**Hand-over after the visit to the border police bomb unit**

They need a six-wheeled bomb disposal robot with an arm, driven from their existing radio console, so that nobody walks up to a suspect bag or car. With the sister units that makes 20 a year.

**Arm**
- Lifts 50 kg close in. At 2,200 mm from the axis it slews about, it lifts 30 kg ahead and 15 kg sideways.
- Reaches 3,000 mm above ground, for lorry loads.
- Grips things up to 320 mm wide and turns them without limit, to unscrew lids.
- Stays where it is when power fails. A knock or a nearby blast must not break it.
- No loose cables along the arm; they have torn them off on fences.

**Driving**
- Passes 1,000 mm doorways. At most 1,500 mm long over the wheels, for the van.
- At most 360 kg, for the van's ramp.
- 8 km/h on the flat; climbs 25° banks.
- All wheels stay on the ground with any one of them on an 80 mm block.

**Power and fittings**
- 48 V, to suit their chargers. Four hours per charge at 20 °C, at a mean draw of 380 W.
- Batteries can be reached without taking the arm off.
- A stop button on the robot cuts every drive.
- Views ahead, behind, of the gripper and from above.
- Their lamps and sensors clip to MIL-STD-1913 rails.
- Works outdoors all year, in rain and mud, and is hosed down afterwards.

**Money**
They can pay about €180,000 each, so our build cost should stay under €90,000.

**Our means**
We are an ordinary special-vehicle builder: machine shop, sheet metal, welding, painting, printing and electronics assembly. Around us are foundries, forges, moulders, extruders, gear cutters, hardeners, platers and the usual catalogue houses.

---

**What tips it over**

A machine of at most 360 kg that holds 30 kg at 2,200 mm will tip before it breaks, so I start with the ground.

Six 430 mm tyres at 460 mm spacing make 1,350 mm of length. A 720 mm track with 170 mm tyres makes 890 mm of width. I put the turret 147 mm ahead of the middle axle. The drawn pieces come to about 354 kg. I allow 70 kg of that for the arm, centred 0.8 m from its shoulder.

With 30 kg ahead, the moment about the front axle is 30 × 9.81 × 1.887 = 555 N m from the load and 70 × 9.81 × 0.572 = 393 N m from the arm. The other 284 kg, centred near the middle axle, hold back 284 × 9.81 × 0.46 = 1,282 N m. That is a factor of 1.35.

This settles the battery. A lithium pack would save about 35 kg, but the battery lies 719 mm behind the front axle. Losing that mass there costs 247 N m and leaves a factor of 1.1, too thin for rough ground. Four 12 V, 40 Ah lead blocks are also much cheaper. They lie low in a drawer that comes out at the rear, clear of the arm. They give off hydrogen, so a hose leads the gas from them to a flame-arresting vent in the rear panel.

Six wheels fixed to the hull would leave some hanging when one stands on a block. I carry the middle and rear wheels on a rocker each side, and the front pair on an axle box that rolls about a lengthwise pivot. The hull then stands on three points. With a middle wheel on an 80 mm block, the rocker tilts 10.0° and the hull pitches 1.7° the other way: 11.7° of the 15° allowed. A front wheel there rolls its axle 6.4° of 15°.

Three points are poor support sideways. With the axle free, the support at the middle axle is only 240 mm wide each side. A small actuator therefore pushes a 20 mm pin into the axle's yoke, which restores the full 360 mm. Sideways, 15 kg and the arm make 631 N m against 1,003. With 30 kg it would be 902, a factor of only 1.1. If one front tyre carried half of 360 kg, the pin, 127 mm from the pivot, would see 5.0 kN, or 16 MPa in shear.

One motor per side would need chains across the rocker pivots, so each wheel gets its own 500 W gearmotor with a brake. At 360 kg, a 25° bank takes 59 N m per wheel with rolling drag; the drives give 65 N m for some minutes. Turning on the spot at a friction of 0.7 takes about 75 N m, short-time work under the 130 N m peak. Taper roller bearings in each hub carry the wheel, so the gearmotor's shaft gives little more than torque.

**An arm that folds and still reaches up**

The shoulder stands 700 mm above ground and the lower link is 686 mm long. A fixed 1,008 mm forearm would put the jaws' middle at 2,928 mm, too low. A fixed 1,508 mm one would stick out past the front tyres when folded. A telescope with 500 mm of stroke gives 3,428 mm, and folds with the wrist axis behind the tyres' front edge. The forearm is 98 mm wide at its root and drops into a 104 mm channel between the lower link's two beams.

The telescope's inner tube is steel, 60 mm across with a 3 mm wall, ground and chromed to slide in bronze. Fully out with 30 kg, it bends by about 520 N m at the bush: 520,000 / 7,395 mm³ = 70 MPa. With 50 kg it would be about 105 MPa. A ball screw of 5 mm lead drives it with 2,300 N.

**Large torques in slim joints**

The listed loads ask about 1,170 N m of the shoulder. Stretched right out with 50 kg, the arm would tip a free-standing robot, but it should still hold when the hull is propped in front. That asks 1,338 N m for the load and about 660 for the arm. I size the shoulder for that, at 2,100 N m. The elbow by the same rule needs about 1,350 and gets 1,380. The wrist needs about 283 and gets 330.

A worm wheel directly on the shoulder would carry 2,100 / 0.064 = 33 kN on its teeth. I put a planetary stage of 4.44 to 1 behind it, which brings that to about 7.7 kN with losses. The wheel is bought with throated teeth, which touch the worm along lines. The wrist is built the same way, smaller.

A complete elbow drive does not fit in the forearm's root. Its gearmotor lies on the shoulder axis instead and pulls a roller chain inside the right beam. A chain straight to the forearm would pull 26 kN. With a 3.94 to 1 gear stage in the root it pulls 6.9 kN, and the chain breaks at 50 kN.

For knocks, a disc spring grips the shoulder's worm wheel: 75 kN × 0.1 × two faces × 40.3 mm = 605 N m, or 2,690 N m at the joint. The wrist has a smaller clutch, and the elbow and slewing gearmotors are bought with theirs. Each finger is driven through a brass pin that shears at 13 kN × 16 mm = 208 N m. A shaken worm can creep, so every arm axis that lifts has a spring brake, and so has the grip. The brake makes the grip's gearmotor 14 mm longer, and the gripper's base with it.

The turret runs on a crossed roller ring. The arm with 30 kg tilts it by 1,255 N m, about 22 kN on its rollers (4M/D), against 173 kN static. The slewing drive's 400 N m holds that load on an 18° side slope.

**Leads inside, and turning without end**

The leads rise through the slewing ring. Those for the forearm pass the hollow shoulder shaft and the left beam, wind round the elbow like a clock spring and coil inside the telescope. The mast camera's lead runs outside, some 300 mm along the forearm's back, then up its mast and in open loops past the pan and tilt joints. Short leads also cross the open gap in the wrist's fork, ahead of its back plate, and a short end runs to the gripper's camera. The gripper turns through a slip ring. Its plug mates as the gripper is pushed on, so five M5 screws free it for service.

The stop button opens both main contactors and the axle lock's supply. The brakes then close. The cameras stay on. On their 24 V, the two small servos that pan and tilt the mast camera would stay on too, so these are 48 V ones on the arm's supply, which the contactors cut.

**Making twenty**

Casting patterns would not pay at this number. Rockers, cheeks, beams and forearm halves are milled from 6061, with corner radii that ordinary cutters leave. Both rockers are one piece, so the shop makes forty alike. The hull is a bent 5 mm 5052 tub with thicker walls welded in where threads sit. Rim halves are spun. The domed shoulder caps are printed in PA12, since they carry only an antenna. Suns, planets and worms are case-hardened. Gearmotors and bearings come from catalogues, worm wheels from a gear cutter.

Hull, axle and rockers go together first, then drawer and electronics tray. The arm is built on its turret and deck, and lowered on as one. Wrist and mast follow. Four M8 screws hold the rear deck over the electronics; it slides back 11 mm from under the turret's deck and lifts off.

**Check against the brief**

- 30 kg ahead and 15 kg sideways at 2,200 mm: the drives meet it. Balance is to be tested: on the drawn masses and level ground it is 1.35 ahead and 1.6 sideways with the axle locked. Ballast can't raise it, as 30 kg more would pass the van's 360 kg.
- 50 kg close in: the drives meet it, and on the drawn masses it stands at 1,200 mm ahead: 435 N m from the load and 393 from the arm against 1,282. The grip of the bare pads is to be tested: at the 500 N peak per jaw they need a friction of 0.49. Wet pads may not give that, so two claws in the robot's kit carry such a load from below. Each is a 5 mm S355 plate, 134 mm long, held under its jaw by three M3 × 10 screws of class 12.9, and reaches 25 mm past the pad. Half the load at its edge, doubled for jolts, makes 490 N × 28 mm / 558 mm³ = 25 MPa in the plate and 490 × 39 / 7 / 3 = 910 N in each screw, which yields at 5.4 kN. With the claws on, the jaws close to 50 mm.
- Height: met, 3,428 mm. Opening: met, 360 mm. Endless turning: met.
- Holding without power: the arm's axes and the grip have brakes. The wrist's holds 0.14 N m against 283 / 4.44 / 34 / 28 = 0.07. The others on the arm aren't specified yet: without friction, the shoulder's must hold 2,000 / 4.44 / 32 / 1.38 / 15 = 0.68 N m, the elbow's 1,350 / 3.94 / 1.5 / 200 = 1.14, the slewing drive's 400 / 5.33 / 169 = 0.44, the telescope's 2,300 × 0.005 / 2π / 5 = 0.37 and the roll's 45 / 2.78 / 113 = 0.14. Even if shaking took all friction from the grip's worm, its brake would see only 200 / 33 / 246 = 0.025 N m, and it holds 0.05.
- Knocks: to be tested, as the clutches depend on a friction of 0.1. Roll and telescope have no clutch, so a knock's load on the roll gears and the ball screw must be worked out. About 208 / 0.2 = 1,040 N on a jaw shears its finger's pin; the police must say whether that counts as broken.
- Cables: met along the lower link and the telescope; missed on the forearm's back, where the mast's lead lies open, and on the mast, where it winds openly round the tube. The short runs at the wrist's fork, the gripper's camera and the mast's camera head are exposed too. The mast's lead must run under a cover and up inside the mast, and the short runs under guards that clear the hand and the turning camera.
- Width 890 mm and length 1,350 mm: met.
- Mass: about 354 kg for the drawn pieces and some 4 kg for cables, paint and grease. That makes 358 kg and leaves only 2 kg for the claws, the lead's cover and the guards, so it is to be weighed. Any excess must come off the arm's milled parts, which also helps the balance.
- Speed: met, 125 rpm × π × 0.43 m = 10.1 km/h. Bank: met on torque; grip and balance to be tested.
- 80 mm block: met with the axle unlocked; level rockers clear the ground by 132 mm.
- Four hours at 48 V: 1,920 Wh × 0.8 / 380 W = 4.04 h. That leaves nothing to spare, so it is to be tested; age and frost will shorten it. Larger blocks need a larger drawer and mass saved elsewhere, so I must ask the police at what battery age the four hours still count.
- Battery access, four views and two rails: met.
- Radio console and chargers: not shown. Two transceivers and 48 V of lead blocks are drawn; we still need the console's band and protocol, and whether the chargers suit lead.
- Stop button: met for the wheels, the arm, the axle lock and the mast camera's pan and tilt servos.
- Rain, mud, frost and hosing: to be tested, once the bought parts' sealing and temperature limits are checked.
- Cost: not costed; parts and hours must be added up against the €90,000 before release. Lead blocks, catalogue drives and no casting tooling serve it.

Two more weak spots. At full stretch the telescope's bearings are only about 110 mm apart, so their clearances allow up to 4 mm of play at the jaws. To the rear, the free rockers support the hull at their pivots, 230 mm behind the middle axle, so the controller must shorten the reach there.

I have not yet drawn the claws, the cover over the mast's lead, the lead's way inside the mast and the guards over the short runs into the model that follows. All four hold up its release.

design.py (build123d, millimetres) builds the pieces and their assembly, and ends with product, the parts list, where each made piece names the folder of its shop programs. Part 1 of 7:

FILE: design.py
"""Six-wheeled bomb disposal robot with a telescopic arm.

Pieces are drawn in the frame of their link: x forward or along the link, y up, z to the robot's right.
"""

import functools
import math
from collections import defaultdict, namedtuple

from build123d import *


def polar(radius, angle, centre=(0, 0)):
    return (centre[0] + radius * math.cos(math.radians(angle)), centre[1] + radius * math.sin(math.radians(angle)))


def circle_of(diameter, count, first=0, centre=(0, 0)):
    return [polar(diameter / 2, first + 360 * k / count, centre) for k in range(count)]


def grid(firsts, seconds):
    return [(a, b) for a in firsts for b in seconds]


def both(size, centre=0):
    return (centre - size, centre + size)


def tight(outside):
    """Bore in aluminium for a bush or a taper bearing's cup: a thousandth under, so that it still grips at 70 C."""
    return round(0.999 * outside, 2)


# ---------------------------------------------------------------- materials and screws
SHEET, BILLET, DURAL = "aluminium 5052-H32", "aluminium 6061-T6", "aluminium 7075-T6"
STEEL, ALLOY, STAINLESS, BRONZE = "structural steel S355", "alloy steel 42CrMo4", "stainless steel 303", "phosphor bronze"
GEAR_STEEL, WHEEL_BRONZE, HARD_BRONZE = "case-hardening steel 16MnCr5", "bronze CuSn12Ni", "bronze CuAl10Fe5Ni5"
GREEN, BLACK, ANODISED, OILED = "#4a6638 paint", "#181818 paint", "aluminium", "blackened steel"
PITCH = {3: 0.5, 4: 0.7, 5: 0.8, 6: 1, 8: 1.25, 10: 1.5, 12: 1, 22: 1.5}  # M12 and M22 are fine panel threads
CLEAR = {3: 3.4, 4: 4.5, 5: 5.5, 6: 6.6, 8: 9, 10: 11}
COUNTERBORE = {3: 6.5, 4: 7.8, 5: 9.5, 6: 11, 8: 14.5, 10: 17.5}
INSERTS = {3: (4, 6), 6: (7, 10), 12: (16, 8)}  # by thread: outside, length
LEAD_IN = 0.5
N7 = 0.02  # off the bore for a ball bearing
PRESS, K6, N6, RUN = 0.04, 0.012, 0.025, 0.05  # on the shaft's diameter: press fit, bearing seat, ground seat of a heavily loaded bearing, running fit

# ---------------------------------------------------------------- pose
SHOULDER_ANGLE = 130.5  # lower link, from straight ahead
FOREARM_ANGLE = 13.5
EXTENSION = 170
HAND_ANGLE = -36
ROLL_ANGLE = 20
FINGER_ANGLE = 3

# ---------------------------------------------------------------- wheels: z runs outward from the drive's flange
WHEELBASE, TRACK, TYRE_R, TYRE_W, LUGS = 460, 720, 215, 170, 20
DRIVE_FACE = 262
DRIVE_D, DRIVE_FLANGE = 90, 130
DRIVE_SCREWS = circle_of(116, 6)
BEAD_R, LIP_R, RIM_T, RIM_HOLE_R = 101.5, 120, 3, 75
RIM_JOINT, RIM_OUTER_DEPTH, RIM_INNER_DEPTH = 130, 34, 98
RIM_SCREWS = circle_of(170, 12, 15)
WHEEL_BOLTS = circle_of(64, 6)
HUB_FACE = 149
HUB_FLANGE, HUB_CUPS = 17, (96, 102)

# ---------------------------------------------------------------- hull
HULL_FRONT, HULL_REAR, HULL_HALF, FLOOR, RIM, DECK = 335, -610, 193, 170, 490, 500
TUB_T, TUB_R, FRONT_T, FRAME_T, PAD_T = 5, 8, 15, 12, 15
PAD_Z = HULL_HALF - TUB_T - PAD_T / 2
LUG_Z, LUG_SIZE, TURRET_LUGS, REAR_LUGS = 200.5, (25, 30), (299, 0), (-34, -544)
DECK_HALF, DECK_SEAM = 198, -17
FRONT_CAMERA_Y, SPEAKER_Y = 446, 380
CAMERA_SCREWS = grid(both(15), both(28))
SPEAKER_SCREWS = circle_of(72, 6, 30)
FRONT_SOCKETS, FLANGE_SOCKET_SCREWS = [(424, -115), (424, 115), (388, -103)], circle_of(24, 4, 45)
TOW_EYES = grid([402], both(170))
CLEVISES, CLEVIS_SCREWS, CLEVIS_PIN = grid([468], both(155)), grid([-11], both(12)), (19, 9)
FRONT_CONTROLLERS, CONTROLLER_PITCH = grid([340], both(91)), 62
RAIL_X, RAIL_Z, RAIL_LENGTH, RAIL_SCREWS = -360, 92, 370, (-160, 0, 160)
STOP_BUTTON, READY_LAMP, MAIN_SWITCH = (-125, -140), (-150, -165), (-150, -108)
DECK_SOCKETS = [(-150, -70), (-150, -20), (-150, 105), (-150, 150)]
REAR_CAMERA_X, CAMERA_BOX_SCREWS = -575, grid([-12], both(24))
REAR_LAMP, LAMP_D, BEZEL_SCREWS = (-544, 426), 34, circle_of(43, 4, 45)
PANEL_HALF, PANEL_Y, PANEL_T = 160, (178, 488), 5
PANEL_SCREWS = grid([205], (-88, -30, 30, 88)) + grid([237], both(88)) + [(283, 0)]
GAS_VENT = (446, 97)
BLANKING_SCREWS = [(GAS_VENT[0], -GAS_VENT[1]), (368, 0)]
SEAL_Y, SEAL_HALF, SEAL_CORD, SEAL_GROOVE = (181, 480), 143, 3, (3.4, 2)  # squeezed by a third
HANDLE_Y, HANDLE_SPAN, GAUGE_Y, GAUGE_SPAN = 392, 190, 432, 140
CLAMP_Y, CLAMP_Z, CLAMP_PIN, CLAMP_SCREWS = 362, 176, 16, grid(both(13), [0])
REAR_EYE_Z = 172
DRAWER_HALF, DRAWER_T, DRAWER_R, DRAWER_FLOOR, DRAWER_TOP, DRAWER_FRONT, DRAWER_END_T = 107, 3, 4, 185, 300, 90, 10
BATTERY, BATTERY_POLES = (165, 170, 197), grid([64], both(80))
PAD_FREE, PAD_FITTED, DIVIDER_T, STRAP_T = 4, 2.75, 3, 10  # foam presses each block against the floor and the front of its bay
STRAP_SCREWS = grid((HULL_REAR + DRAWER_END_T / 2, DRAWER_FRONT - DRAWER_END_T / 2), both(20))
SLIDE_AT, SLIDE_SIZE, SLIDE_SCREWS = (-246, 222), (700, 53, 19), grid((-280, 0, 280), [0])
SLIDE_BRACKET, SLIDE_FEET = (600, 70, 40, 5), 108  # length, legs, wall
PLUG_Y, PLUG_SCREWS, PLUG_PINS, SOCKET_DEPTH, PLUG_BRACKET_X = 237, grid([0], both(88)), grid([0], both(18)), 22, (DRAWER_FRONT + 24, DRAWER_FRONT + 30)
GAS_PORT, GAS_PORT_Z, HOSE_D, HOSE_BORE, HOSE_RISE, HOSE_RISER_X = (6, 10), 45, 7, 4, 8, -585  # a hose leads the blocks' gas out of the hull
TRAY_Y, TRAY_T, TRAY_MOUNTS = 387, 3, grid((-450, -85), both(PAD_Z))
TRAY_CONTROLLERS = grid((-300, -165), both(122))
CONTACTORS, CONVERTER, VIDEO_UNIT = grid([-410], both(115)), (-410, 0), (-515, 0)
POWER_BOARD, POWER_HOLES, POWER_AT = (130, 90), grid(both(60), both(40)), (-135, 0)
MAIN_BOARD, MAIN_HOLES, MAIN_AT = (100, 70), grid(both(45), both(30)), (-280, 0)
SERVO_BOARD, SERVO_HOLES, TRAY_SERVO = (76, 46), grid(both(34), [0]), (-515, 125)
BLOCK_FEET = grid(both(16), [0])  # of distributors, fuse holder and inclinometer
TRAY_BLOCKS = {"Distributor": (-515, -125), "Fuse holder": (-400, 168), "Inclinometer": (-400, -168)}
BASE_DISTRIBUTOR, BEAM_DISTRIBUTOR, TAIL_DISTRIBUTOR, WRIST_DISTRIBUTOR = (-70, 0), (420, -20), (8, -30), (-20, 67)
LANE_Y, RISER_X = 388, -15  # where the cables pass under the slewing gear
BOARD_T, BOARD_HOLE, STANDOFF = 1.6, 3.2, 6
POWER_STUDS = grid([-55], (10, -10))
POWER_PLUGS = dict(zip(("rear right", "rear left", "middle right", "middle left", "front right", "front left", "slewing", "elbow", "shoulder", "forearm"),
                       grid(range(-44, 45, 22), both(37))))
MAIN_PLUGS = {"supply": (-42, 0), "bus": (44, 0), "video": (-28, -27), "sockets": (-5, -27), "arm": (27, -27),
              **dict(zip(("contactors", "stop", "ready", "lamps", "lock"), grid(range(-30, 31, 15), [27])))}
SERVO_PLUGS = {"supply": (30.5, -13.5), "motor": (30.5, 13.5), "bus": (-32, 18.5), "encoder": (-32, 11.5), "feedback": (-18, -18.6), "brake": (-4, -19)}

# ---------------------------------------------------------------- suspension
SWING = 15
ROCKER_PIVOT, ROCKER_ENDS, ROCKER_R, ROCKER_IN, ROCKER_WALL = (-230, 232), 270, 100, 204, 12
ROCKER_AXLES = grid(both(WHEELBASE / 2), [TYRE_R - ROCKER_PIVOT[1]])
ROCKER_SCREWS = grid((-270, -90, 90, 270), both(94)) + grid(both(364), [0])
JOURNAL, BUSH_OD, COLLAR = 55, 65, 66
TRUNNION_SCREWS = circle_of(83, 6)
STOP_OFFSET, STOP_Y, STOP_Z, STOP_SCREWS = 80, 405, 233, grid(both(14), [0])
AXLE_Y, BOX_X, BOX_HALF_H, BOX_HALF, BOX_T, BOX_R, BOX_END_T = 247, (40, 258), 88, 240, 6, 9, 12
BELLY_X = 90
BOX_AXLE = (WHEELBASE - HULL_FRONT, TYRE_R - AXLE_Y)
BOX_SCREWS = grid(both(67), (-176, -88, 0, 88, 176)) + grid(both(36), both(191))
RIB_Z, LAMPS, LAMP_SCREWS, BREATHERS = 220, grid([226], both(168)), grid([-8], both(18)), grid([140], both(210))
PIVOT_SCREWS, SLEEVE_SCREWS, SLEEVE_X = circle_of(104, 6), circle_of(102, 6), (25, 135)
LOCK_AT, LOCK_SCREWS, LOCK_STROKE = (25, -125), circle_of(45, 4, 45), 17
BUFFER_Z, BUFFER_DROP, BUFFER_H, BUFFER_X, BLOCK_SCREWS = 130, 40, 17, 24, grid([-9], both(17))

# ---------------------------------------------------------------- turret: origin on the deck
TURRET_X, TURRET_HALF, TURRET_GAP = 147, 147, 6
RING_Y, RING_H, RING_OD, RING_ID = (440, 475), 35, 295, 160
SPIGOT, SPIGOT_BORE, SPIGOT_PLAY = 4, 152, 0.15  # gear, neck, seat and motor bracket are all centred on the slewing ring
RING_OUTER_SCREWS, RING_INNER_SCREWS = circle_of(270, 12, 15), circle_of(184, 12, 15)
SLEW_MODULE, SLEW_TEETH = 2.5, (18, 96)
SLEW_CENTRES = SLEW_MODULE * sum(SLEW_TEETH) / 2
SLEW_POSTS, SLEW_MOTOR_SCREWS, SLEW_MOTOR_Y = [RING_OUTER_SCREWS[1], RING_OUTER_SCREWS[4]], circle_of(68, 4, 45), 385
BASE_TOP, RIDGE_X, BASE_SLOPE = 80, 42, 34
BASE_LID_SCREWS, SLOPE_SCREWS = grid((-141, 30), (-85, 0, 85)), grid((12, 100), (-85, 0, 85))
BASE_BOARDS = grid([-94], both(52))
SHOULDER, DRUM_R, CHEEK_IN, CHEEK_OUT, CHEEK_FLOOR, CHEEK_KNEE = (85, 200), 83, 115, 187, 125, (-101, 139)
CHEEK_SCREWS = [(-122, 30), (-72, 32), (-30, 62), (40, 32), (40, 62), (92, 28)]
CHEEK_CABLE, CHEEK_DOWELS = (-112, 58), [(-104, 20), (112, 19)]
CHEEK_PLATE, CHEEK_PLATE_AT, CHEEK_PLATE_SCREWS = (124, 72), (69, 151), grid((-46, 0, 46), both(21))
CAP_OUT, CAP_ROUND, CAP_WALL, BULGE, BULGE_R = 244, 36, 3, 220, 375
CAP_SCREWS, CAP_SEAT = grid(both(142.5), (16, 124)) + [(-8, 200)], 190
ANTENNA_AT, ANTENNA_Y = (-50, 200), 204
RADIOS, RADIO_SCREWS = grid((-30, 75), [62]), grid(both(40), [22])
WORM_PLANE, WORM_Y = -157, 112
SHOULDER_WORM = (4, 32, SHOULDER[1] - WORM_Y)  # module, wheel teeth, centres
SPUR_MODULE, SPUR_TEETH = 2, (26, 36)
SPUR_CENTRES = SPUR_MODULE * sum(SPUR_TEETH) / 2
CARRIER_X, CARRIER_SCREWS = (-57, 45), grid((-28, -6, 16), both(23.5, WORM_Y))
CARRIER_DOWELS = grid((-24, 12), [WORM_Y])  # they take the worm's thrust, 9.4 kN when the clutch slips
STEADY_X, STEADY_SCREWS, STEADY_DOWEL = (117, 135), grid([126], both(19, WORM_Y)), [(126, WORM_Y)]
SHOULDER_MOTOR_SCREWS = circle_of(52, 4, 45)
BEARING_LID_SCREWS = [polar(75, a) for a in range(-30, 191, 44)]
ENCODER_SCREWS = grid([0], both(38))
GUARD_T, GUARD_SCREWS, GUARD_HOOD, GUARD_CLIP = 2, [(-28, WORM_Y - 10), (16, WORM_Y + 10)], (-79, -57), ((-76, -64), (40, 82))
LEAD_LEVEL = CHEEK_OUT + GUARD_T + 4  # the leads cross the shoulder's gears side by side, under the guard's clip

# ---------------------------------------------------------------- planetary last stages of the three pitch joints
# Suns and planets are case-hardened, and all gears run in grease. At the rated torque:
#             ratio  sun      on each of four planets        ahead of the sun
#   shoulder  4.44   490 N m  6.6 kN, 350 MPa at the root    7.7 kN on the throated worm wheel, 380 MPa on its flanks (DIN 3996; the bronze bears 520)
#   elbow     3.94   365 N m  6.9 kN, 380 MPa                6.9 kN on the 50 kN chain, 250 N m at the gearmotor
#   wrist     4.44   77 N m   1.7 kN, 280 MPa                1.8 kN on the throated worm wheel, 305 MPa on its flanks
Stage = namedtuple("Stage", "module sun planet ring width post bush")
STAGES = {"Shoulder": Stage(2, 18, 22, 62, 30, 25, 28), "Elbow": Stage(1.5, 17, 25, 67, 40, 22, 25), "Wrist": Stage(1.25, 18, 22, 62, 15, 14, 16)}
POST_ANGLES, END_PLAY = (45, 135, 225, 315), 0.5
SHOULDER_DISC, SHOULDER_RING_FACE = (-96.5, -93, -80), -100  # a carrier's disc: foot of the posts, bearing shoulder, mounting face
SHOULDER_RING_SCREWS, SHOULDER_RING_DOWELS, SHOULDER_DISC_SCREWS = circle_of(152, 6, -25), circle_of(150, 3, 5), circle_of(80, 4)[1:]
ELBOW_DISC, ELBOW_DISC_DOWELS = (33, 37, 49.5), circle_of(60, 4)
ELBOW_RING_D, ELBOW_RING_Z, ELBOW_RING_LUGS = 114, (-7.5, 32.5), (135, 180, 225, 315)
ELBOW_HUB, ELBOW_HUB_D, TIE_SCREWS, ELBOW_HUB_SCREWS = (-53.5, -19, -18, -8), 48, circle_of(70, 4, 45), circle_of(36, 4, 45)  # end, bearing shoulder, faces of its plate
WRIST_DISC, WRIST_RING_FACE, WRIST_RING_DOWELS, WRIST_DISC_SCREWS = (-45.5, -43.5, -33.5), -42, circle_of(100, 2), circle_of(50, 4)

# ---------------------------------------------------------------- slip clutches: z = 0 in the middle of the gripped web
# Steel faces grip the bronze worm wheels in the gears' grease. With a friction of 0.1 they slip at 605 and 105 N m: 2690 at the shoulder, 465 at the wrist.
HEX, HEX_ROUND, CLUTCH_D, WEB, PLATE_T = 51, 57, 100, 10, 10
SMALL_HEX, SMALL_ROUND, SMALL_D, SMALL_WEB, SMALL_PLATE_T = 36, 40, 70, 4, 6

# ---------------------------------------------------------------- lower link: y is its back
LOWER_LINK, BEAM_IN, BEAM_OUT, BEAM_HALF, HUB_R, ELBOW_R, DRUM_END = 686, 52, 98, 68, 82, 72, 113
BEAM_FLOOR, WINDOW_HALF, CHAIN_WAY_R, CHAIN_WAY_TOP, CABLE_WAY_X = 60, 34, 62, 88, 150
BEAM_CHAMFER, CHAMFER_X = 10, (95, 605)
COVER_X, COVER_HALF, BEAM_SCREWS = (135, 580), 52, grid(range(168, 553, 96), both(43))
BEAM_SOCKET_X = 504
TRUNK_X, TRUNK_HOLE, TRUNK_OFFSET = LOWER_LINK - 46, 18, 3.4  # where the two trunks leave the left beam
ELBOW_CAP_SCREWS, TONGUE_T = circle_of(134, 6, 180), 6
SADDLE_SCREWS, SADDLE_DOWELS = [polar(57.5, a) for a in (70, 101, 132)], [(-55, 20), (56, 44)]
WEB_Y, WEB_X, WEB_NOTCH, WEB_SCREWS = (57, 65), (60, 490), 400, grid([78], (14, 38))
ELBOW_DRIVE_SCREWS, ELBOW_MOTOR_SCREWS = [polar(74.5, a) for a in range(68, 293, 28)], circle_of(113, 8)
CHAIN_PITCH, ROLLER, CHAIN_Z, SPROCKET_TEETH, CHAIN_LINKS = 15.875, 10.16, 74, (14, 21), 104  # ISO 10190 chain 530
SPROCKET_HUB, SPROCKET_BUSH = 54, (60, 6)  # the bush takes the chain's pull off the gearmotor
MOTOR_SPLINE = (40, 2, 18)  # DIN 5480 - 40 x 2 x 18: size, module, teeth
CHAIN_INSIDE, CHAIN_PLATES, CHAIN_WIDTH, CHAIN_PIN = 9.53, (15, 22), 25, 5.3  # between the plates; their height and the width over them; over the pins
TENSIONERS, TENSIONER_STUDS, TENSIONER_HALF, TENSIONER_BACK = [(540, 39), (470, -39)], grid(both(16), [0]), 28, 12  # where each bends its strand
TENSIONER_FOOT, TENSIONER_BED, STUD_HEAD = 4, (32, (-33.5, 57.5), 30), (12.5, 1.8)  # each foot is sunk level with the beam's floor: the bed's half width, ends and end radius
TENSIONER_RIB, TENSIONER_POST = both(4.5, CHAIN_Z - BEAM_FLOOR + TENSIONER_FOOT), [(30, 13), (0, 4), (-30, 13)]  # the post clears the plates of the bent strand

# ---------------------------------------------------------------- forearm: origin on the elbow
FOREARM, STROKE, TUBE_Y = 1008, 500, 40
ROOT_ROWS = [  # x, top, bottom, half width, top radius, bottom radius
    (-85, 91, -52, 49, 14, 10), (-35, 91, -63, 49, 22, 8), (10, 91, -64, 49, 28, 8), (55, 91, -64, 49, 32, 11), (110, 91, -62, 48, 38, 24),
    (185, 91, -55, 46, 41, 36), (230, 91, -27, 44, 41, 40), (270, 88, -5, 43, 41, 41), (315, 84, -4, 43, 41, 41)]
ROOT_REAR, ROOT_NOSE = ROOT_ROWS[0][0], ROOT_ROWS[-1][0]
ROOT_SCREWS = grid((-60, 70, 105, 140, 175, 210), [81.5]) + [(-66, -40), (212, -18), (236, -8)]
CABLE_ROOM_D, CABLE_ROOM_Z, CABLE_BAY, TUBE_BED = 108, -33, 48, 94
TAIL_COVER_SCREWS, TAIL_BOARD_AT, MAST_SOCKET = [(-36, -20), (-36, 20), (52, -36), (52, 36)], (9.5, 6), (103, -20)
FUSE_BLOCK, FUSE_BLOCK_AT, FUSE_BLOCK_FEET = (44, 13, 20), (6, 36.5), grid(both(26), [0])
OUTER_TUBE, OUTER_BORE, OUTER_X = 75, 69, (104, 757)
INNER_TUBE, INNER_BORE, INNER_X = 60, 53.9, (139, 810)
KEY_X, KEY_SIZE, KEY_SCREWS, BUSH_SCREWS = (113, 638.9), (8, 4), (150, 345, 400, 455, 510, 565, 620), (722, 745)
BULKHEAD_X, BULKHEAD_SCREWS, BULKHEAD_CABLE = (70, 82), grid([76], (8, 50)), (69, -28)
FEED_TEETH, SCREW_LEAD = 62, 5  # module 1
FEED_GUARD, FEED_GUARD_X, FEED_GUARD_FOOT, FEED_GUARD_SCREWS = (65.6, 67.8), (56.1, 57.2), 12, grid([15.5], both(30))  # inside and outside; its back wall
SMALL_MOTOR_SCREWS, BALL_NUT_SCREWS = circle_of(34, 4, 45), circle_of(32, 4, 45)
TAIL_X, TAIL_PIN_X, SCREW_END = 114, 160, 660
CONDUIT_D, CONDUIT_BORE, CONDUIT_X, CONDUIT_R, CONDUIT_ANGLE, HOLDER_T = 8, 7, (104, 664), 21, -45, 8  # it leads the cable past the ball screw
CHROME = 0.015

# ---------------------------------------------------------------- mast: z runs up from its hinge
MAST_X, MAST_SEAT, MAST_HINGE, MAST_SCREWS = 262, 85, 108, grid(both(19), both(10))
MAST_BOLTS, MAST_D, MAST_BORE, MAST_Z, PAN_Z, YOKE_Z, TILT_Z = (0, 20), 30, 26, (45, 250), 297, 358, 523
HEAD_SCREWS, YOKE_ARM, YOKE_SEAM, SERVO_H, LEVER_Z = circle_of(36, 3, 60), (55, 90), 6, 40, 275

# ---------------------------------------------------------------- wrist: origin on its pitch axis
FORK_IN, FORK_LEFT, FORK_RIGHT, FORK_REAR, FORK_TOP, FORK_LOW, FORK_R, FORK_NOSE = 48, 99, 85, -186, 88, -4, 55, 37
BACK_T, SOCKET_LENGTH, SOCKET_PIN = 12, 44, 24
SOCKET_SCREWS, LEFT_BACK_SCREWS, RIGHT_BACK_SCREWS = circle_of(72, 6), grid((4, 82), (-80, -60)), grid((4, 66), (57, 72))
WRIST_WORM, WRIST_PLANE = (2.5, 34, 57.5), -73
WORM_CAP_SCREWS, WRIST_LID_SCREWS = grid(both(19), both(13)) + grid(both(13), both(19)), [polar(50.7, a) for a in (30, 150, 210, 270, 330)]
WRIST_MOTOR_X, WRIST_MOTOR_LENGTH, WRIST_BRAKE, MOTOR_PLATE_T = -52, 106, (32, 14), 10  # the spring brake sits on the motor's tail
TANG_END, TANG_IN = 17, 8  # from a gearmotor's face; in the wrist's worm
MOTOR_PLATE_SCREWS = grid([WRIST_MOTOR_X + MOTOR_PLATE_T / 2], both(6, WRIST_PLANE))
MOTOR_COVER_SCREWS = grid((-110, -62), (30, 84))
SOCKET_PLATE, SOCKET_PLATE_AT, SOCKET_PLATE_SCREWS, PLATE_SOCKETS = (64, 90), (-152, 43), grid(both(26), both(40.5)), [(-8, -20), (8, 18)]
ARM_COVER_SCREWS = [(-60, 83.5), (15, 83.5), (50, 0), (0, -50), (-85, -14)]
WRIST_BOARD_AT, FORK_CABLE = (-92, 48), (-158, 28)
HAND_X, HAND_HALF_H, HAND_HALF, HAND_WALL_X = (-85, 82), 71, 46, (52, 62)
HAND_COVER_SCREWS, HOOD_SCREWS = grid((-66, -10, 46), both(41.5)) + grid((-79, 56), [0]), grid((0, 48), both(32))
STUB_SCREWS, HAND_BOARD_AT, SLIP_RING_SCREWS = circle_of(52, 6), (-16, 0), grid([0], both(17))
ROLL_Y, ROLL_MODULE, ROLL_TEETH = -22, 1.25, (18, 50)
ROLL_MOTOR_Y = ROLL_Y + ROLL_MODULE * sum(ROLL_TEETH) / 2
ROLL_SEAL, SPINDLE_FLOOR, SPINDLE_BORE, CAMERA_LEAD_X = 58, 92, 36, 155
COUPLING_X, COUPLING_D, PLUG_SHELL, PLUG_TAIL = 76, 15, (11.5, 7, 4.5), (12, 2.5)  # where the gripper's plug meets the slip ring's socket; diameter, length, flat
ROLL_D, ROLL_END, ROLL_SCREWS, RETAINER_SCREWS = 104, 140, grid([63], (-37, 0, 37)) + grid([-65], both(40)), circle_of(92, 8, 22.5)

# ---------------------------------------------------------------- gripper: x from the wrist's pitch axis, z across the jaws
FLANGE_X, FLANGE_D, FLANGE_SCREWS = 160, 76, [polar(31.5, a) for a in (30, 150, 210, 330)]
PALM_HALF, PALM_T, BASE_FACE = 18.5, 6, 235
INNER_PIVOT, OUTER_PIVOT, FINGER, FINGER_W, FINGER_HALF, FINGER_SLOT = (264, 35), (239, 62), 200, 22, PALM_HALF - 0.1, 16.4
JAW_FACE, JAW_X, JAW_PAD, OPENING = 39, (6, 140), 3, 360
# The finger wheels' flanks take 570 MPa in the rated grip (DIN 3996; the bronze bears 660), sliding at 35 mm/s in MoS2 grease.
# A brass pin drives each finger. It shears at 210 N m, twice the hardest grip, before the teeth yield.
GRIP_WORM, WHEEL_FACE, WHEEL_HUB, WHEEL_PIN, SHEAR_PIN = (1.5, 33, INNER_PIVOT[1]), 14, (42, 20), 16, (6, 36)
CASE_WALL, CASE_PLAY, CASE_ROOM_R, CASE_TUNNEL_R, CASE_PEGS = 1.5, 0.75, 27.4, 13.5, grid(both(20, INNER_PIVOT[0]), [0])
GRIP_MOTOR_X, GRIP_MOTOR_LENGTH, GRIP_MOTOR_SCREWS = 218, 118, circle_of(24, 4, 45)  # the length includes its spring brake
PALM_SCREWS, NOSE_SCREWS, NOSE_X = grid((201, 225), both(33)), grid((308, 317), both(8)), (294, 322)
NOSE_CAP_SCREWS, JAW_SCREWS = grid(both(9), both(15)), grid((15, 50, 115), [4 - JAW_FACE])
GRIP_CAMERA_X = 225


# ================================================================ features
WAYS = {"+x": (1, 0, 0), "-x": (-1, 0, 0), "+y": (0, 1, 0), "-y": (0, -1, 0), "+z": (0, 0, 1), "-z": (0, 0, -1)}
CUT = Mode.SUBTRACT
PIECES, HOLES = {}, []  # the parts list; the hole table of what has been built


def made(name, material, finish, **more):
    """Enters a made piece in the parts list."""
    def enter(function):
        PIECES[name] = {"folder": function.__name__.removeprefix("make_"), "material": material, "finish": finish, **more}
        return functools.cache(function)
    return enter


def bought(name, sold_as, material, finish, grams, **more):
    """Enters a bought piece in the parts list."""
    def enter(function):
        PIECES[name] = {"bought": sold_as, "material": material, "finish": finish, "grams": grams, **more}
        return functools.cache(function)
    return enter


def side(z):
    """Sketch plane in x, y."""
    return Plane.XY.offset(z)


def across(x):
    """Sketch plane in y, z."""
    return Plane.YZ.offset(x)


def plan(y):
    """Sketch plane in x, z; it extrudes downward."""
    return Plane.XZ.offset(-y)


def on(way, level, points=((0, 0),)):
    """Places on the face that looks along way; a point gives the two other coordinates."""
    k = "xyz".index(way[1])
    return [Location(Plane((*p[:k], level, *p[k:]), x_dir=(0, 1, 0) if k == 0 else (1, 0, 0), z_dir=WAYS[way])) for p in points]


def at(way, level, point=(0, 0), turn=0):
    return on(way, level, [point])[0] * Rot(0, 0, turn)


def around(centres, pattern):
    return [(a + u, b + v) for a, b in centres for u, v in pattern]


def within(places, pattern):
    return [place * spot for place in places for spot in pattern]


def outline(*corners):
    """A face through corners (u, v) or (u, v, radius)."""
    points, runs = [Vector(c[0], c[1]) for c in corners], []
    for k, corner in enumerate(corners):
        p = points[k]
        if len(corner) == 2:
            runs.append([p])
            continue
        a, b = (points[k - 1] - p).normalized(), (points[(k + 1) % len(points)] - p).normalized()
        half = math.acos(a.dot(b)) / 2
        leg = corner[2] / math.tan(half)
        runs.append([p + a * leg, p + (a + b).normalized() * (corner[2] / math.sin(half) - corner[2]), p + b * leg])
    rim = []
    for run, following in zip(runs, runs[1:] + runs[:1]):
        rim += [Edge.make_three_point_arc(*run)] if len(run) == 3 else []
        rim += [Edge.make_line(run[-1], following[0])] if (run[-1] - following[0]).length > 1e-6 else []
    sheet = Face(Wire(rim))
    return sheet if sheet.normal_at().Z > 0 else -sheet


def panel(us, vs, radius=0):
    """A rectangle between two values each way."""
    more = (radius,) if radius else ()
    return outline((us[0], vs[0], *more), (us[1], vs[0], *more), (us[1], vs[1], *more), (us[0], vs[1], *more))


def blend(sketch, radius):
    """Rounds the sharp inside corners of a sketch, or with a negative radius its outside corners."""
    sheet, corners = sketch.face(), []
    for corner in sheet.vertices():
        share = sum(sheet.is_inside(polar(0.3, 7 + 15 * k, (corner.X, corner.Y))) for k in range(24))
        if (share - 12) * math.copysign(1, radius) > 1:
            corners.append(corner)
    fillet(corners, abs(radius))


def section(*steps, edge=LEAD_IN):
    """Half section of a round piece through (diameter, z), its square outside corners chamfered."""
    points = [Vector(d / 2, z) for d, z in steps]
    sense = math.copysign(1, sum(a.cross(b).Z for a, b in zip(points, points[1:] + points[:1])))
    corners = []
    for k, p in enumerate(points):
        a, b = points[k - 1] - p, points[(k + 1) % len(points)] - p
        square = edge and p.X > 0 and abs(a.dot(b)) < 1e-6 and b.cross(a).Z * sense > 0 and min(a.length, b.length) > 2.2 * edge
        corners += [p + a.normalized() * edge, p + b.normalized() * edge] if square else [p]
    return Plane.XZ * outline(*[(c.X, c.Y) for c in corners])


def stepped(start, outside, inside=(), edge=LEAD_IN):
    """Half section of a shaft or sleeve from z = start: each step is (diameter, z of its end)."""
    def run(steps):
        return [p for (d, z), before in zip(steps, [start] + [s[1] for s in steps]) for p in ((d, before), (d, z))]
    bore = run(inside or [(0, outside[-1][1])])
    bore = [p for k, p in enumerate(bore) if p not in bore[:k]]
    return section(*run(outside), *bore[::-1], edge=edge)


def sink(places, *steps, mode=CUT):
    """A round feature through (diameter, depth below the face) at each place."""
    tool = Solid.revolve(section((0, -steps[0][1]), *[(d, -depth) for d, depth in steps], *([(0, -steps[-1][1])] if steps[-1][0] else []), edge=0), 360, Axis.Z)
    add([tool.moved(place) for place in places], mode=mode)


def hole(kind, places, size, depth, *steps, head=0):
    HOLES.extend((kind, place, size, depth, head) for place in places)
    sink(places, *steps)


def boss(places, diameter, height):
    sink(places, (diameter, -height), (diameter, 0), mode=Mode.ADD)


def drill(places, diameter, depth, kind="drill"):
    hole(kind, places, diameter, depth, (diameter, 0), (diameter, depth))


def ream(places, diameter, depth):
    drill(places, diameter, depth, "ream")


def ream_blind(places, diameter, depth):
    """Ends in the drill's point."""
    hole("ream", places, diameter, depth, (diameter, 0), (diameter, depth), (0.4, depth + 0.28 * diameter))


def seat(places, diameter, depth):
    """A bore with its lead-in."""
    hole("seat", places, diameter, depth, (diameter + 2 * LEAD_IN, 0), (diameter, LEAD_IN), (diameter, depth))


def clear(places, size, depth):
    drill(places, CLEAR[size], depth)


def tap_drill(size):
    return round(size - PITCH[size] + 0.01, 1)


def tap_through(places, size, depth):
    drill(places, size, depth, "tap through")


def tap(places, size, depth):
    """A blind thread, with the tap drill two pitches deeper."""
    core, floor = tap_drill(size), depth + 2 * PITCH[size]
    hole("tap", places, size, depth, (size, 0), (size, depth), (core, depth), (core, floor), (0, floor + core / 2 * math.tan(math.radians(31))))


def counterbore(places, size, head, depth):
    hole("counterbore", places, size, depth, (COUNTERBORE[size], 0), (COUNTERBORE[size], head), (CLEAR[size], head), (CLEAR[size], depth), head=head)


def countersink(places, size, depth):
    """For ISO 10642 heads."""
    hole("countersink", places, size, depth, (2.24 * size, 0), (CLEAR[size], (2.24 * size - CLEAR[size]) / 2), (CLEAR[size], depth))


def insert_seat(places, size):
    """For a brass thread insert in a sintered piece."""
    outside, length = INSERTS[size]
    drill(places, outside, length)


def key_size(shaft):
    """DIN 6885: width, and how far the key stands above the shaft."""
    return {10: (3, 1.2), 20: (6, 2.5), 25: (8, 3), 30: (8, 3)}[shaft]


def keyway_top(shaft):
    return shaft / 2 + key_size(shaft)[1] + 0.3


def keyway(shaft, start, end):
    """In a hub, toward +x."""
    extrude(side(start) * panel((0, keyway_top(shaft)), both(key_size(shaft)[0] / 2)), end - start, mode=CUT)


def key_slot(shaft, middle, length):
    """The plan of a round-ended key, in the plane of its top."""
    width, proud = key_size(shaft)
    return across(shaft / 2 + proud) * panel(both(width / 2), both(length / 2, middle), width / 2)


def hexagon(flats):
    return outline(*circle_of(flats / math.cos(math.radians(30)), 6))


def flats_on(flats, start, end):
    """Mills six flats on a shaft."""
    extrude(side(start) * (panel(both(flats), both(flats)) - hexagon(flats)), end - start, dir=(0, 0, 1), mode=CUT)


def female(places, size, depth, pitch=None):
    return [{"male": False, "d": size, "pitch": pitch or PITCH[size], "from": list(p.position), "to": list((p * Pos(0, 0, -depth)).position)} for p in places]


def male(size, start, end, pitch=None):
    return [{"male": True, "d": size, "pitch": pitch or PITCH[size], "from": [0, 0, start], "to": [0, 0, end]}]


# ================================================================ gearing
def backlash(module):
    return 0.08 * module


def involute_teeth(module, count, pressure_angle, thickness, root, tip):
    """Cross-section of a gear or spline, with a tooth on +x; thickness is taken on the pitch circle."""
    radius, pressure = module * count / 2, math.radians(pressure_angle)
    base = radius * math.cos(pressure)

    def half(r):
        roll = math.acos(min(base / r, 1))
        return math.degrees(thickness / 2 / radius + math.tan(pressure) - pressure - math.tan(roll) + roll)

    low, rim = max(base, root), []
    for k in range(count):
        middle = 360 * k / count
        for way in (-1, 1):
            rim.append(Edge.make_three_point_arc(*[polar(r, middle + way * half(r)) for r in (low, 0.55 * low + 0.45 * tip, tip)]))
            if low > root:
                rim.append(Edge.make_line(polar(root, middle + way * half(low)), polar(low, middle + way * half(low))))
        rim.append(Edge.make_three_point_arc(*[polar(tip, middle + way * half(tip)) for way in (-1, 0, 1)]))
        rim.append(Edge.make_three_point_arc(*[polar(root, middle + a) for a in (half(low), 180 / count, 360 / count - half(low))]))
    sheet = Face(Wire(rim))
    return sheet if sheet.normal_at().Z > 0 else -sheet


def teeth(module, count, internal=False):
    """A 20 degree spur gear; or the opening of an internal one, with a gap on +x."""
    below, above, thinner = (1, 1.25, -backlash(module)) if internal else (1.25, 1, backlash(module))
    return involute_teeth(module, count, 20, math.pi * module / 2 - thinner, module * (count / 2 - below), module * (count / 2 + above))


def spline(size, module, count, hub=False):
    """A DIN 5480 shaft, centred on its 30 degree flanks; or the broach for its hub, whose bore is size less two modules."""
    shift = (size - module * (count + 1.1)) / 2
    thickness = math.pi * module / 2 + 2 * shift * math.tan(math.radians(30))
    return involute_teeth(module, count, 30, thickness + (RUN if hub else -RUN), size / 2 - 1.2 * module, size / 2 - (0 if hub else 0.1 * module))


def worm_sizes(module, count, centres):
    """Pitch radius and lead of the single-start worm that fills the centres: DIN 3975 form ZA, straight-sided along its axis."""
    return centres - module * count / 2, math.pi * module


def worm_tip(gearing):
    return round(2 * (worm_sizes(*gearing)[0] + gearing[0]), 1)


def worm_groove(module, count, centres):
    """Root radius and root width of the worm's 40 degree groove."""
    radius, lead = worm_sizes(module, count, centres)
    return radius - 1.25 * module, lead / 2 + backlash(module) - 2.5 * module * math.tan(math.radians(20))


def wheel_gap(gearing, z):
    """Section at z of the gap on +x of a worm wheel: the worm's section there rolls on the pitch circle like a rack."""
    (module, _, centres), (radius, lead), slope = gearing, worm_sizes(*gearing), math.tan(math.radians(20))
    rolling, pitch, deepest = centres - radius, lead / 2 / math.pi, math.sqrt((radius + 1.25 * module) ** 2 - z**2)
    shallowest = min(radius - 1.3 * module, deepest - module / 2)

    def flank(way, reach):
        r, x = math.hypot(reach, z), centres - reach
        along = way * ((lead + backlash(module)) / 4 - (r - radius) * slope) + pitch * math.atan2(z, reach)
        y = (rolling - x) / (way * slope * reach / r + pitch * z / r**2)  # where the flank's normal passes through the pitch point
        return Vector(x, y, z).rotate(Axis.Z, math.degrees((along - y) / rolling))

    low, high = ([flank(way, reach) for reach in (deepest, (deepest + shallowest) / 2, shallowest)] for way in (-1, 1))
    root = (*polar(centres - deepest, math.degrees(pitch * math.atan2(z, deepest) / rolling)), z)
    return Wire([Edge.make_three_point_arc(*low), Edge.make_line(low[2], high[2]), Edge.make_three_point_arc(*high[::-1]), Edge.make_spline([high[0], root, low[0]])])


def wheel_teeth(gearing, width):
    """A throated right-hand worm wheel, which touches its worm along lines, with a tooth on +x at z = 0."""
    module, count, centres = gearing
    blank = panel((0, module * (count / 2 + 1.35)), both(width / 2)) - Face(Wire.make_circle(worm_sizes(*gearing)[0] - module)).moved(Pos(centres, 0))
    gap = Solid.make_loft([wheel_gap(gearing, k * (width + 0.4) / 6) for k in range(-3, 4)])
    revolve(Plane.XZ * blank, Axis.Z)
    add([gap.rotate(Axis.Z, 360 * (k + 0.5) / count) for k in range(count)], mode=CUT)


def cut_worm(gearing, half_length):
    """Right-handed groove along z; it passes +x at z = 0."""
    lead, (root, width), top = worm_sizes(*gearing)[1], worm_groove(*gearing), worm_tip(gearing) / 2 + 0.3
    mouth = width / 2 + (top - root) * math.tan(math.radians(20))
    groove = Plane.XZ * outline((root, -width / 2), (top, -mouth), (top, mouth), (root, width / 2))
    turn = Solid.sweep(groove, Wire([Edge.make_helix(lead, lead, root)]), is_frenet=True)
    turns = math.ceil((half_length + mouth) / lead)
    for k in range(-turns, turns):
        add(turn.moved(Pos(0, 0, k * lead)), mode=CUT, clean=False)


def spline_bore(module, count, start, end):
    """Takes the teeth of a sun, and is centred on their tips."""
    seat(on("+z", end) + on("-z", start), module * (count - 2), end - start)
    extrude(side(start) * teeth(module - N6 / (count + 2), count), end - start, mode=CUT)


def posts(name):
    stage = STAGES[name]
    return [polar(stage.module * (stage.sun + stage.planet) / 2, angle) for angle in POST_ANGLES]


def spigots(places, diameter, height):
    """With a lead-in, for a running fit."""
    sink(places, (diameter - RUN - 2 * LEAD_IN, -height), (diameter - RUN, LEAD_IN - height), (diameter - RUN, 0), mode=Mode.ADD)


def mesh_angles(name, ring_angle):
    """Of the sun and of each planet on their carrier, where the ring gear stands at ring_angle."""
    stage, first = STAGES[name], POST_ANGLES[0]
    planets = [angle + (ring_angle - angle) * stage.ring / stage.planet for angle in POST_ANGLES]
    return (first + (180 - (planets[0] - first - 180) * stage.planet) / stage.sun) % (360 / stage.sun), planets


def planet(name):
    stage = STAGES[name]
    with BuildPart() as gear:
        extrude(teeth(stage.module, stage.planet), stage.width)
        seat(on("+z", stage.width) + on("-z", 0), stage.bush - PRESS, stage.width)
    return gear.part


def sun(name, start, end, journals):
    """Its teeth run on as the spline for the hub that drives it."""
    with BuildPart() as shaft:
        extrude(side(start) * teeth(STAGES[name].module, STAGES[name].sun), end - start)
        revolve(journals, Axis.Z)
    return shaft.part


def sprocket_radius(count):
    return CHAIN_PITCH / 2 / math.sin(math.pi / count)


def sprocket(count):
    """ISO 606 tooth form, with a roller seat on +x."""
    radius, corners = sprocket_radius(count), []
    for k in range(count):
        middle, bed = 360 * k / count, 0.51 * ROLLER
        notch = polar(radius - bed / math.sin(math.radians(35)), middle)
        corners += [polar(13.2, middle - 35, notch), (*notch, bed), polar(13.2, middle + 35, notch)]
    return outline(*corners)


def elbow_turn():
    """The angle of the elbow's sun and sprocket on the lower link."""
    return mesh_angles("Elbow", FOREARM_ANGLE - SHOULDER_ANGLE)[0]


def chain_wraps():
    """The angles at which the chain, running clockwise, meets and leaves the small and the large sprocket."""
    def touch(x, count, bend, sense):
        return math.degrees(math.atan2(bend[1], bend[0] - x) + sense * math.acos(sprocket_radius(count) / math.hypot(bend[0] - x, bend[1])))

    (upper, lower), (small, large) = TENSIONERS, SPROCKET_TEETH
    return (touch(0, small, lower, -1) + 360, touch(0, small, upper, 1)), (touch(LOWER_LINK, large, upper, -1), touch(LOWER_LINK, large, lower, 1))


def chain_line(offset=0):
    """From the top of the large sprocket, clockwise."""
    near, far = ([polar(sprocket_radius(count) + offset, a, (x, 0)) for a in (wrap[0], sum(wrap) / 2, wrap[1])] for x, count, wrap in zip((0, LOWER_LINK), SPROCKET_TEETH, chain_wraps()))
    upper, lower = ((x, y + offset * math.copysign(1, y)) for x, y in TENSIONERS)
    return [Edge.make_three_point_arc(*far), Edge.make_line(far[2], lower), Edge.make_line(lower, near[0]),
            Edge.make_three_point_arc(*near), Edge.make_line(near[2], upper), Edge.make_line(upper, far[0])]


def chain_pins():
    """Roller centres, and the angle of one on the small sprocket."""
    edges, (near, far) = chain_line(), chain_wraps()
    pitches = [edge.length / CHAIN_PITCH for edge in edges]
    pitches[3], pitches[0] = ((wrap[0] - wrap[1]) * count / 360 for wrap, count in zip((near, far), SPROCKET_TEETH))
    along, rows = (far[0] - elbow_turn()) * SPROCKET_TEETH[1] / 360 % 1, []
    for edge, length in zip(edges, pitches):
        rows.append([tuple(edge @ ((along + k) / length))[:2] for k in range(math.ceil(length - along))])
        along = (along - length) % 1
    return [pin for row in rows for pin in row], math.degrees(math.atan2(*rows[3][0][::-1]))


# ================================================================ hull
def trunnion_screws():
    return around([ROCKER_PIVOT], TRUNNION_SCREWS)


def stop_places(way):
    """The two rocker stops of one side, each square to the rocker at the end of its swing."""
    return [Pos(ROCKER_PIVOT[0], STOP_Y) * Rot(0, 0 if way > 0 else 180, 0) * Pos(end * STOP_OFFSET, 0) * Rot(0, 0, end * SWING) for end in (-1, 1)]


def stop_screws():
    return [tuple(p.position)[:2] for p in within(stop_places(1), on("+z", 0, STOP_SCREWS))]


def front_controller_screws():
    return around(FRONT_CONTROLLERS, grid([0], both(CONTROLLER_PITCH / 2)))


def rear_lamp_lead():
    return (REAR_LAMP[0] - LAMP_SCREWS[0][0], REAR_LAMP[1])


def rear_lamp_screws():
    return around([rear_lamp_lead()], [(0, y) for _, y in LAMP_SCREWS])


def slide_feet():
    return around(grid([SLIDE_AT[0]], both(SLIDE_FEET)), SLIDE_SCREWS)


def buffer_blocks():
    return grid([AXLE_Y - BUFFER_DROP - BUFFER_H], both(BUFFER_Z))


def channel(floor, top, half, thickness, radius):
    """Section of a sheet bent to a U."""
    inner = half - thickness
    return outline((top, -half), (floor, -half, radius + thickness), (floor, half, radius + thickness), (top, half),
                   (top, inner), (floor + thickness, inner, radius), (floor + thickness, -inner, radius), (top, -inner))


@made("Hull tub", SHEET, GREEN)
def make_hull_tub():
    with BuildPart() as tub:
        extrude(across(HULL_REAR + FRAME_T) * channel(FLOOR, RIM, HULL_HALF, TUB_T, TUB_R), HULL_FRONT - FRONT_T - HULL_REAR - FRAME_T)
        drill(on("+z", HULL_HALF, [ROCKER_PIVOT]), COLLAR + 0.5, 2 * HULL_HALF)
        clear(on("+z", HULL_HALF, stop_screws()), 8, 2 * HULL_HALF)
        drill(on("+z", HULL_HALF, [rear_lamp_lead()]), 9, 2 * HULL_HALF)
        clear(on("+z", HULL_HALF, rear_lamp_screws()), 6, 2 * HULL_HALF)
        clear(on("-y", FLOOR, slide_feet()), 5, TUB_T)
    return tub.part


@made("Front wall", SHEET, GREEN)
def make_front_wall():
    pivot, lock = [(AXLE_Y, 0)], around([(AXLE_Y, 0)], [LOCK_AT])
    with BuildPart() as wall:
        with BuildSketch(across(HULL_FRONT)):
            add(outline((RIM, -HULL_HALF), (FLOOR, -HULL_HALF, TUB_R + TUB_T), (FLOOR, HULL_HALF, TUB_R + TUB_T), (RIM, HULL_HALF)))
            for centre, diameter in (((FRONT_CAMERA_Y, 0), 28), ((SPEAKER_Y, 0), 61), (pivot[0], 50.5), (lock[0], 32.5)):
                with Locations(centre):
                    Circle(diameter / 2, mode=CUT)
        extrude(amount=-FRONT_T)
        face = functools.partial(on, "+x", HULL_FRONT)
        tap(face(around([(FRONT_CAMERA_Y, 0)], CAMERA_SCREWS) + around([(SPEAKER_Y, 0)], SPEAKER_SCREWS)), 3, 8)
        tap_through(face(around(CLEVISES, CLEVIS_SCREWS) + around(buffer_blocks(), BLOCK_SCREWS)), 6, FRONT_T)
        tap_through(face(TOW_EYES + around(pivot, PIVOT_SCREWS)), 10, FRONT_T)
        drill(face(FRONT_SOCKETS[:2]), 12, FRONT_T)
        tap(face(around(FRONT_SOCKETS[:2], FLANGE_SOCKET_SCREWS)), 3, 8)
        tap_through(face(FRONT_SOCKETS[2:]), 12, FRONT_T)
        clear(face(front_controller_screws()), 6, FRONT_T)
        clear(face(around(lock, LOCK_SCREWS)), 5, FRONT_T)
    return wall.part


def seal_band(width):
    """Runs round the drawer's opening."""
    outer, inner = (panel((SEAL_Y[0] - k, SEAL_Y[1] + k), both(SEAL_HALF + k), 10 + k) for k in (width / 2, -width / 2))
    return across(HULL_REAR + SEAL_GROOVE[1]) * (outer - inner)


@made("Rear frame", SHEET, GREEN)
def make_rear_frame():
    with BuildPart() as frame:
        with BuildSketch(across(HULL_REAR)):
            add(outline((RIM, -HULL_HALF), (FLOOR, -HULL_HALF, TUB_R + TUB_T), (FLOOR, HULL_HALF, TUB_R + TUB_T), (RIM, HULL_HALF)))
            add(panel((DRAWER_FLOOR - 1, RIM - 18), both(135), 10), mode=CUT)
        extrude(amount=FRAME_T)
        extrude(seal_band(SEAL_GROOVE[0]), SEAL_GROOVE[1], dir=(-1, 0, 0), mode=CUT)
        tap_through(on("-x", HULL_REAR, around(grid([CLAMP_Y], both(CLAMP_Z)), CLAMP_SCREWS)), 5, FRAME_T)
    return frame.part


@made("Trunnion pad", SHEET, GREEN)
def make_trunnion_pad():
    shelf = TRAY_Y - 15
    with BuildPart() as pad:
        with BuildSketch(side(-PAD_T / 2)):
            add(outline((-320, 184), (-140, 184), (-65, 320), (-65, shelf), (-115, shelf, 8), (-115, 435, 8), (-345, 435, 8), (-345, shelf, 8), (-470, shelf), (-470, 335)))
            with Locations(ROCKER_PIVOT):
                Circle(COLLAR / 2 + 0.25, mode=CUT)
            add(panel((-300, -160), (305, 365), 20), mode=CUT)
        extrude(amount=PAD_T)
        tap_through(on("+z", PAD_T / 2, trunnion_screws()), 8, PAD_T)
        clear(on("+z", PAD_T / 2, stop_screws()), 8, PAD_T)
        tap(on("+y", shelf, {(x, 0) for x, _ in TRAY_MOUNTS}), 5, 12)
    return pad.part


@made("Deck lug", BILLET, GREEN)
def make_deck_lug():
    with BuildPart() as lug:
        extrude(plan(0) * panel(both(LUG_SIZE[0] / 2), both(LUG_Z - HULL_HALF)), LUG_SIZE[1])
        tap(on("+y", 0), 8, 18)
    return lug.part


@made("Rear sill", SHEET, GREEN)
def make_rear_sill():
    with BuildPart() as sill:
        extrude(plan(PANEL_Y[0] - 1) * panel((HULL_REAR - 12, HULL_REAR), both(REAR_EYE_Z + 5)), 6)
    return sill.part


@made("Lifting eye", SHEET, GREEN)
def make_lifting_eye():
    with BuildPart() as eye:
        with BuildSketch(side(-5)):
            add(outline((0, 428), (0, 488), (-42, 488, 20), (-42, 428, 20)))
            add(panel((-32, -10), (440, 476), 11), mode=CUT)
        extrude(amount=10)
    return eye.part


@made("Tow hook", SHEET, GREEN)
def make_tow_hook():
    with BuildPart() as hook:
        extrude(side(-5) * outline((0, PANEL_Y[0] - 1), (0, 250), (-26, 250, 11), (-26, 298, 5), (-42, 298, 8), (-46, 235, 40), (-12, PANEL_Y[0] - 1)), 10)
    return hook.part

@made("Plug bracket", SHEET, GREEN)
def make_plug_bracket():
    with BuildPart() as bracket:
        with BuildSketch(across(PLUG_BRACKET_X[0])):
            add(outline((FLOOR + TUB_T, -98), (265, -98, 8), (265, 98, 8), (FLOOR + TUB_T, 98)))
            add(panel(both(12, PLUG_Y), both(40), 6), mode=CUT)
        extrude(amount=PLUG_BRACKET_X[1] - PLUG_BRACKET_X[0])
        clear(on("+x", PLUG_BRACKET_X[1], around([(PLUG_Y, 0)], PLUG_SCREWS)), 6, PLUG_BRACKET_X[1] - PLUG_BRACKET_X[0])
    return bracket.part


def deck_plate(start, end, lugs):
    with BuildSketch() as sheet:
        add(panel((start, end), both(DECK_HALF), 3))
        with Locations(*grid(lugs, both(LUG_Z - 3))):
            RectangleRounded(26, 28, 9)
    return plan(DECK) * sheet.face()


@made("Turret deck", SHEET, GREEN)
def make_turret_deck():
    with BuildPart() as deck:
        extrude(deck_plate(DECK_SEAM + 0.5, HULL_FRONT + 3, TURRET_LUGS), DECK - RIM)
        drill(on("+y", DECK, [(TURRET_X, 0)]), 206, DECK - RIM)
        clear(on("+y", DECK, grid(TURRET_LUGS, both(LUG_Z))), 8, DECK - RIM)
        countersink(on("+y", DECK, around([(TURRET_X, 0)], RING_OUTER_SCREWS)), 10, DECK - RIM)
    return deck.part


def rear_camera_place():
    return Pos(REAR_CAMERA_X, DECK) * Rot(0, 180, 0)


@made("Rear deck", SHEET, GREEN)
def make_rear_deck():
    with BuildPart() as deck:
        extrude(deck_plate(HULL_REAR - 6, DECK_SEAM - 0.5, REAR_LUGS), DECK - RIM)
        clear(on("+y", DECK, grid(REAR_LUGS, both(LUG_Z))), 8, DECK - RIM)
        tap_through(on("+y", DECK, around(grid([RAIL_X], both(RAIL_Z)), grid(RAIL_SCREWS, [0]))), 4, DECK - RIM)
        tap_through(within([rear_camera_place()], on("+y", 0, CAMERA_BOX_SCREWS)), 4, DECK - RIM)
        drill(on("+y", DECK, [(REAR_CAMERA_X + 12, 0)]), 14, DECK - RIM)
        tap_through(on("+y", DECK, DECK_SOCKETS + [READY_LAMP, MAIN_SWITCH]), 12, DECK - RIM)
        tap_through(on("+y", DECK, [STOP_BUTTON]), 22, DECK - RIM)
    return deck.part


@made("Deck lap", SHEET, GREEN)
def make_deck_lap():  # under the seam of the decks, which is bedded on it
    with BuildPart() as lap:
        extrude(plan(RIM) * panel((DECK_SEAM - 17, DECK_SEAM + 11), both(HULL_HALF - TUB_T - 0.5), 1), TUB_T)
    return lap.part


@made("Camera box", "PA12", BLACK)
def make_camera_box():
    with BuildPart() as box:
        extrude(across(-28) * outline((0, -38), (10, -47, 4), (40, -47, 4), (52, -32, 4), (52, 32, 4), (40, 47, 4), (10, 47, 4), (0, 38)), 44)
        chamfer(box.faces().sort_by(Axis.X)[0].edges(), 2)
        extrude(across(-24) * panel((0, 44), both(17)), 36, mode=CUT)
        drill(on("+x", 16, [(25, 0)]), 28, 5)
        drill(on("-x", -28, [(25, 0)]), 4, 5)
        counterbore(on("+y", 52, CAMERA_BOX_SCREWS), 4, 41, 52)
        insert_seat(on("+x", 16, around([(25, 0)], CAMERA_SCREWS)), 3)
        clear(on("+x", 16, around([(25, 0)], CAMERA_SCREWS)), 3, 8)
    return box.part


@made("Accessory clevis", BILLET, GREEN)
def make_accessory_clevis():
    with BuildPart() as clevis:
        extrude(side(-23) * outline((0, -20), (9, -20), (9, -2), (30, -2, 11), (30, 20, 11), (0, 20)), 46)
        extrude(across(9) * panel((-20, 20), both(11)), 25, mode=CUT)
        ream(on("+z", 23, [CLEVIS_PIN]), 8, 46)
        clear(on("+x", 9, CLEVIS_SCREWS), 6, 9)
    return clevis.part


# ---------------------------------------------------------------- battery drawer and electronics
@made("Rear panel", SHEET, BLACK)
def make_rear_panel():
    with BuildPart() as sheet:
        extrude(across(HULL_REAR) * panel(PANEL_Y, both(PANEL_HALF), 8), -PANEL_T)
        clear(on("+x", HULL_REAR, PANEL_SCREWS + grid([HANDLE_Y], both(HANDLE_SPAN / 2))), 6, PANEL_T)
        clear(on("+x", HULL_REAR, grid([GAUGE_Y], both(GAUGE_SPAN / 2))), 5, PANEL_T)
        drill(on("+x", HULL_REAR, [(GAUGE_Y, 0)]), 16, PANEL_T)
        tap_through(on("+x", HULL_REAR, BLANKING_SCREWS + [GAS_VENT]), 5, PANEL_T)
    return sheet.part


def drawer_screws():
    spots, inside = around([SLIDE_AT], SLIDE_SCREWS), DRAWER_HALF - DRAWER_T
    return on("-z", inside, spots) + on("+z", -inside, spots)


@made("Drawer", SHEET, BLACK)
def make_drawer():
    with BuildPart() as drawer:
        extrude(across(HULL_REAR + DRAWER_END_T) * channel(DRAWER_FLOOR, DRAWER_TOP, DRAWER_HALF, DRAWER_T, DRAWER_R), DRAWER_FRONT - HULL_REAR - 2 * DRAWER_END_T)
        countersink(drawer_screws(), 4, DRAWER_T)
    return drawer.part


def battery_top():
    return DRAWER_FLOOR + DRAWER_T + BATTERY[1]


def strap_bed():
    return battery_top() + PAD_FITTED


@made("Drawer end", SHEET, BLACK)
def make_drawer_end():
    with BuildPart() as end:
        extrude(across(0) * panel((DRAWER_FLOOR, strap_bed()), both(DRAWER_HALF), 7), DRAWER_END_T)
        tap_through(on("-x", 0, PANEL_SCREWS), 6, DRAWER_END_T)
        tap(on("+y", strap_bed(), {(DRAWER_END_T / 2, z) for _, z in STRAP_SCREWS}), 5, 14)
    return end.part


@made("Battery strap", SHEET, BLACK)
def make_battery_strap():
    with BuildPart() as strap:
        extrude(plan(strap_bed() + STRAP_T) * panel((HULL_REAR + 0.2, DRAWER_FRONT + 4), both(28), 3), STRAP_T)
        extrude(plan(strap_bed() + STRAP_T) * panel(both(7, HULL_REAR), both(6), 3), STRAP_T, mode=CUT)  # clears a screw of the rear panel
        clear(on("-y", strap_bed(), STRAP_SCREWS), 5, STRAP_T)
    return strap.part


@made("Drawer divider", SHEET, BLACK)
def make_drawer_divider():
    floor, half = DRAWER_FLOOR + DRAWER_T, DRAWER_HALF - DRAWER_T
    with BuildPart() as divider:
        extrude(across(0) * outline((DRAWER_TOP, -half), (floor, -half, DRAWER_R + 1), (floor, half, DRAWER_R + 1), (DRAWER_TOP, half)), DIVIDER_T)
    return divider.part


@made("Battery pad", "foam", "black rubber")
def make_battery_pad():
    with BuildPart() as pad:
        extrude(panel(both(50), both(12), 3), PAD_FREE)
    return pad.part


@made("Side pad", "foam", "black rubber")
def make_side_pad():
    with BuildPart() as pad:
        extrude(panel(both(70), both(25), 3), 2 * PAD_FREE)
    return pad.part


@made("Slide bracket", BILLET, ANODISED)
def make_slide_bracket():
    length, height, foot, wall = SLIDE_BRACKET
    with BuildPart() as bracket:
        extrude(across(-length / 2) * outline((0, 0), (height, 0), (height, wall), (wall, wall), (wall, foot), (0, foot)), length)
        countersink(on("-z", 0, around([(0, SLIDE_AT[1] - FLOOR - TUB_T)], SLIDE_SCREWS)), 5, wall)
        tap_through(on("-y", 0, around([(0, bracket_back() - SLIDE_FEET)], SLIDE_SCREWS)), 5, wall)
    return bracket.part
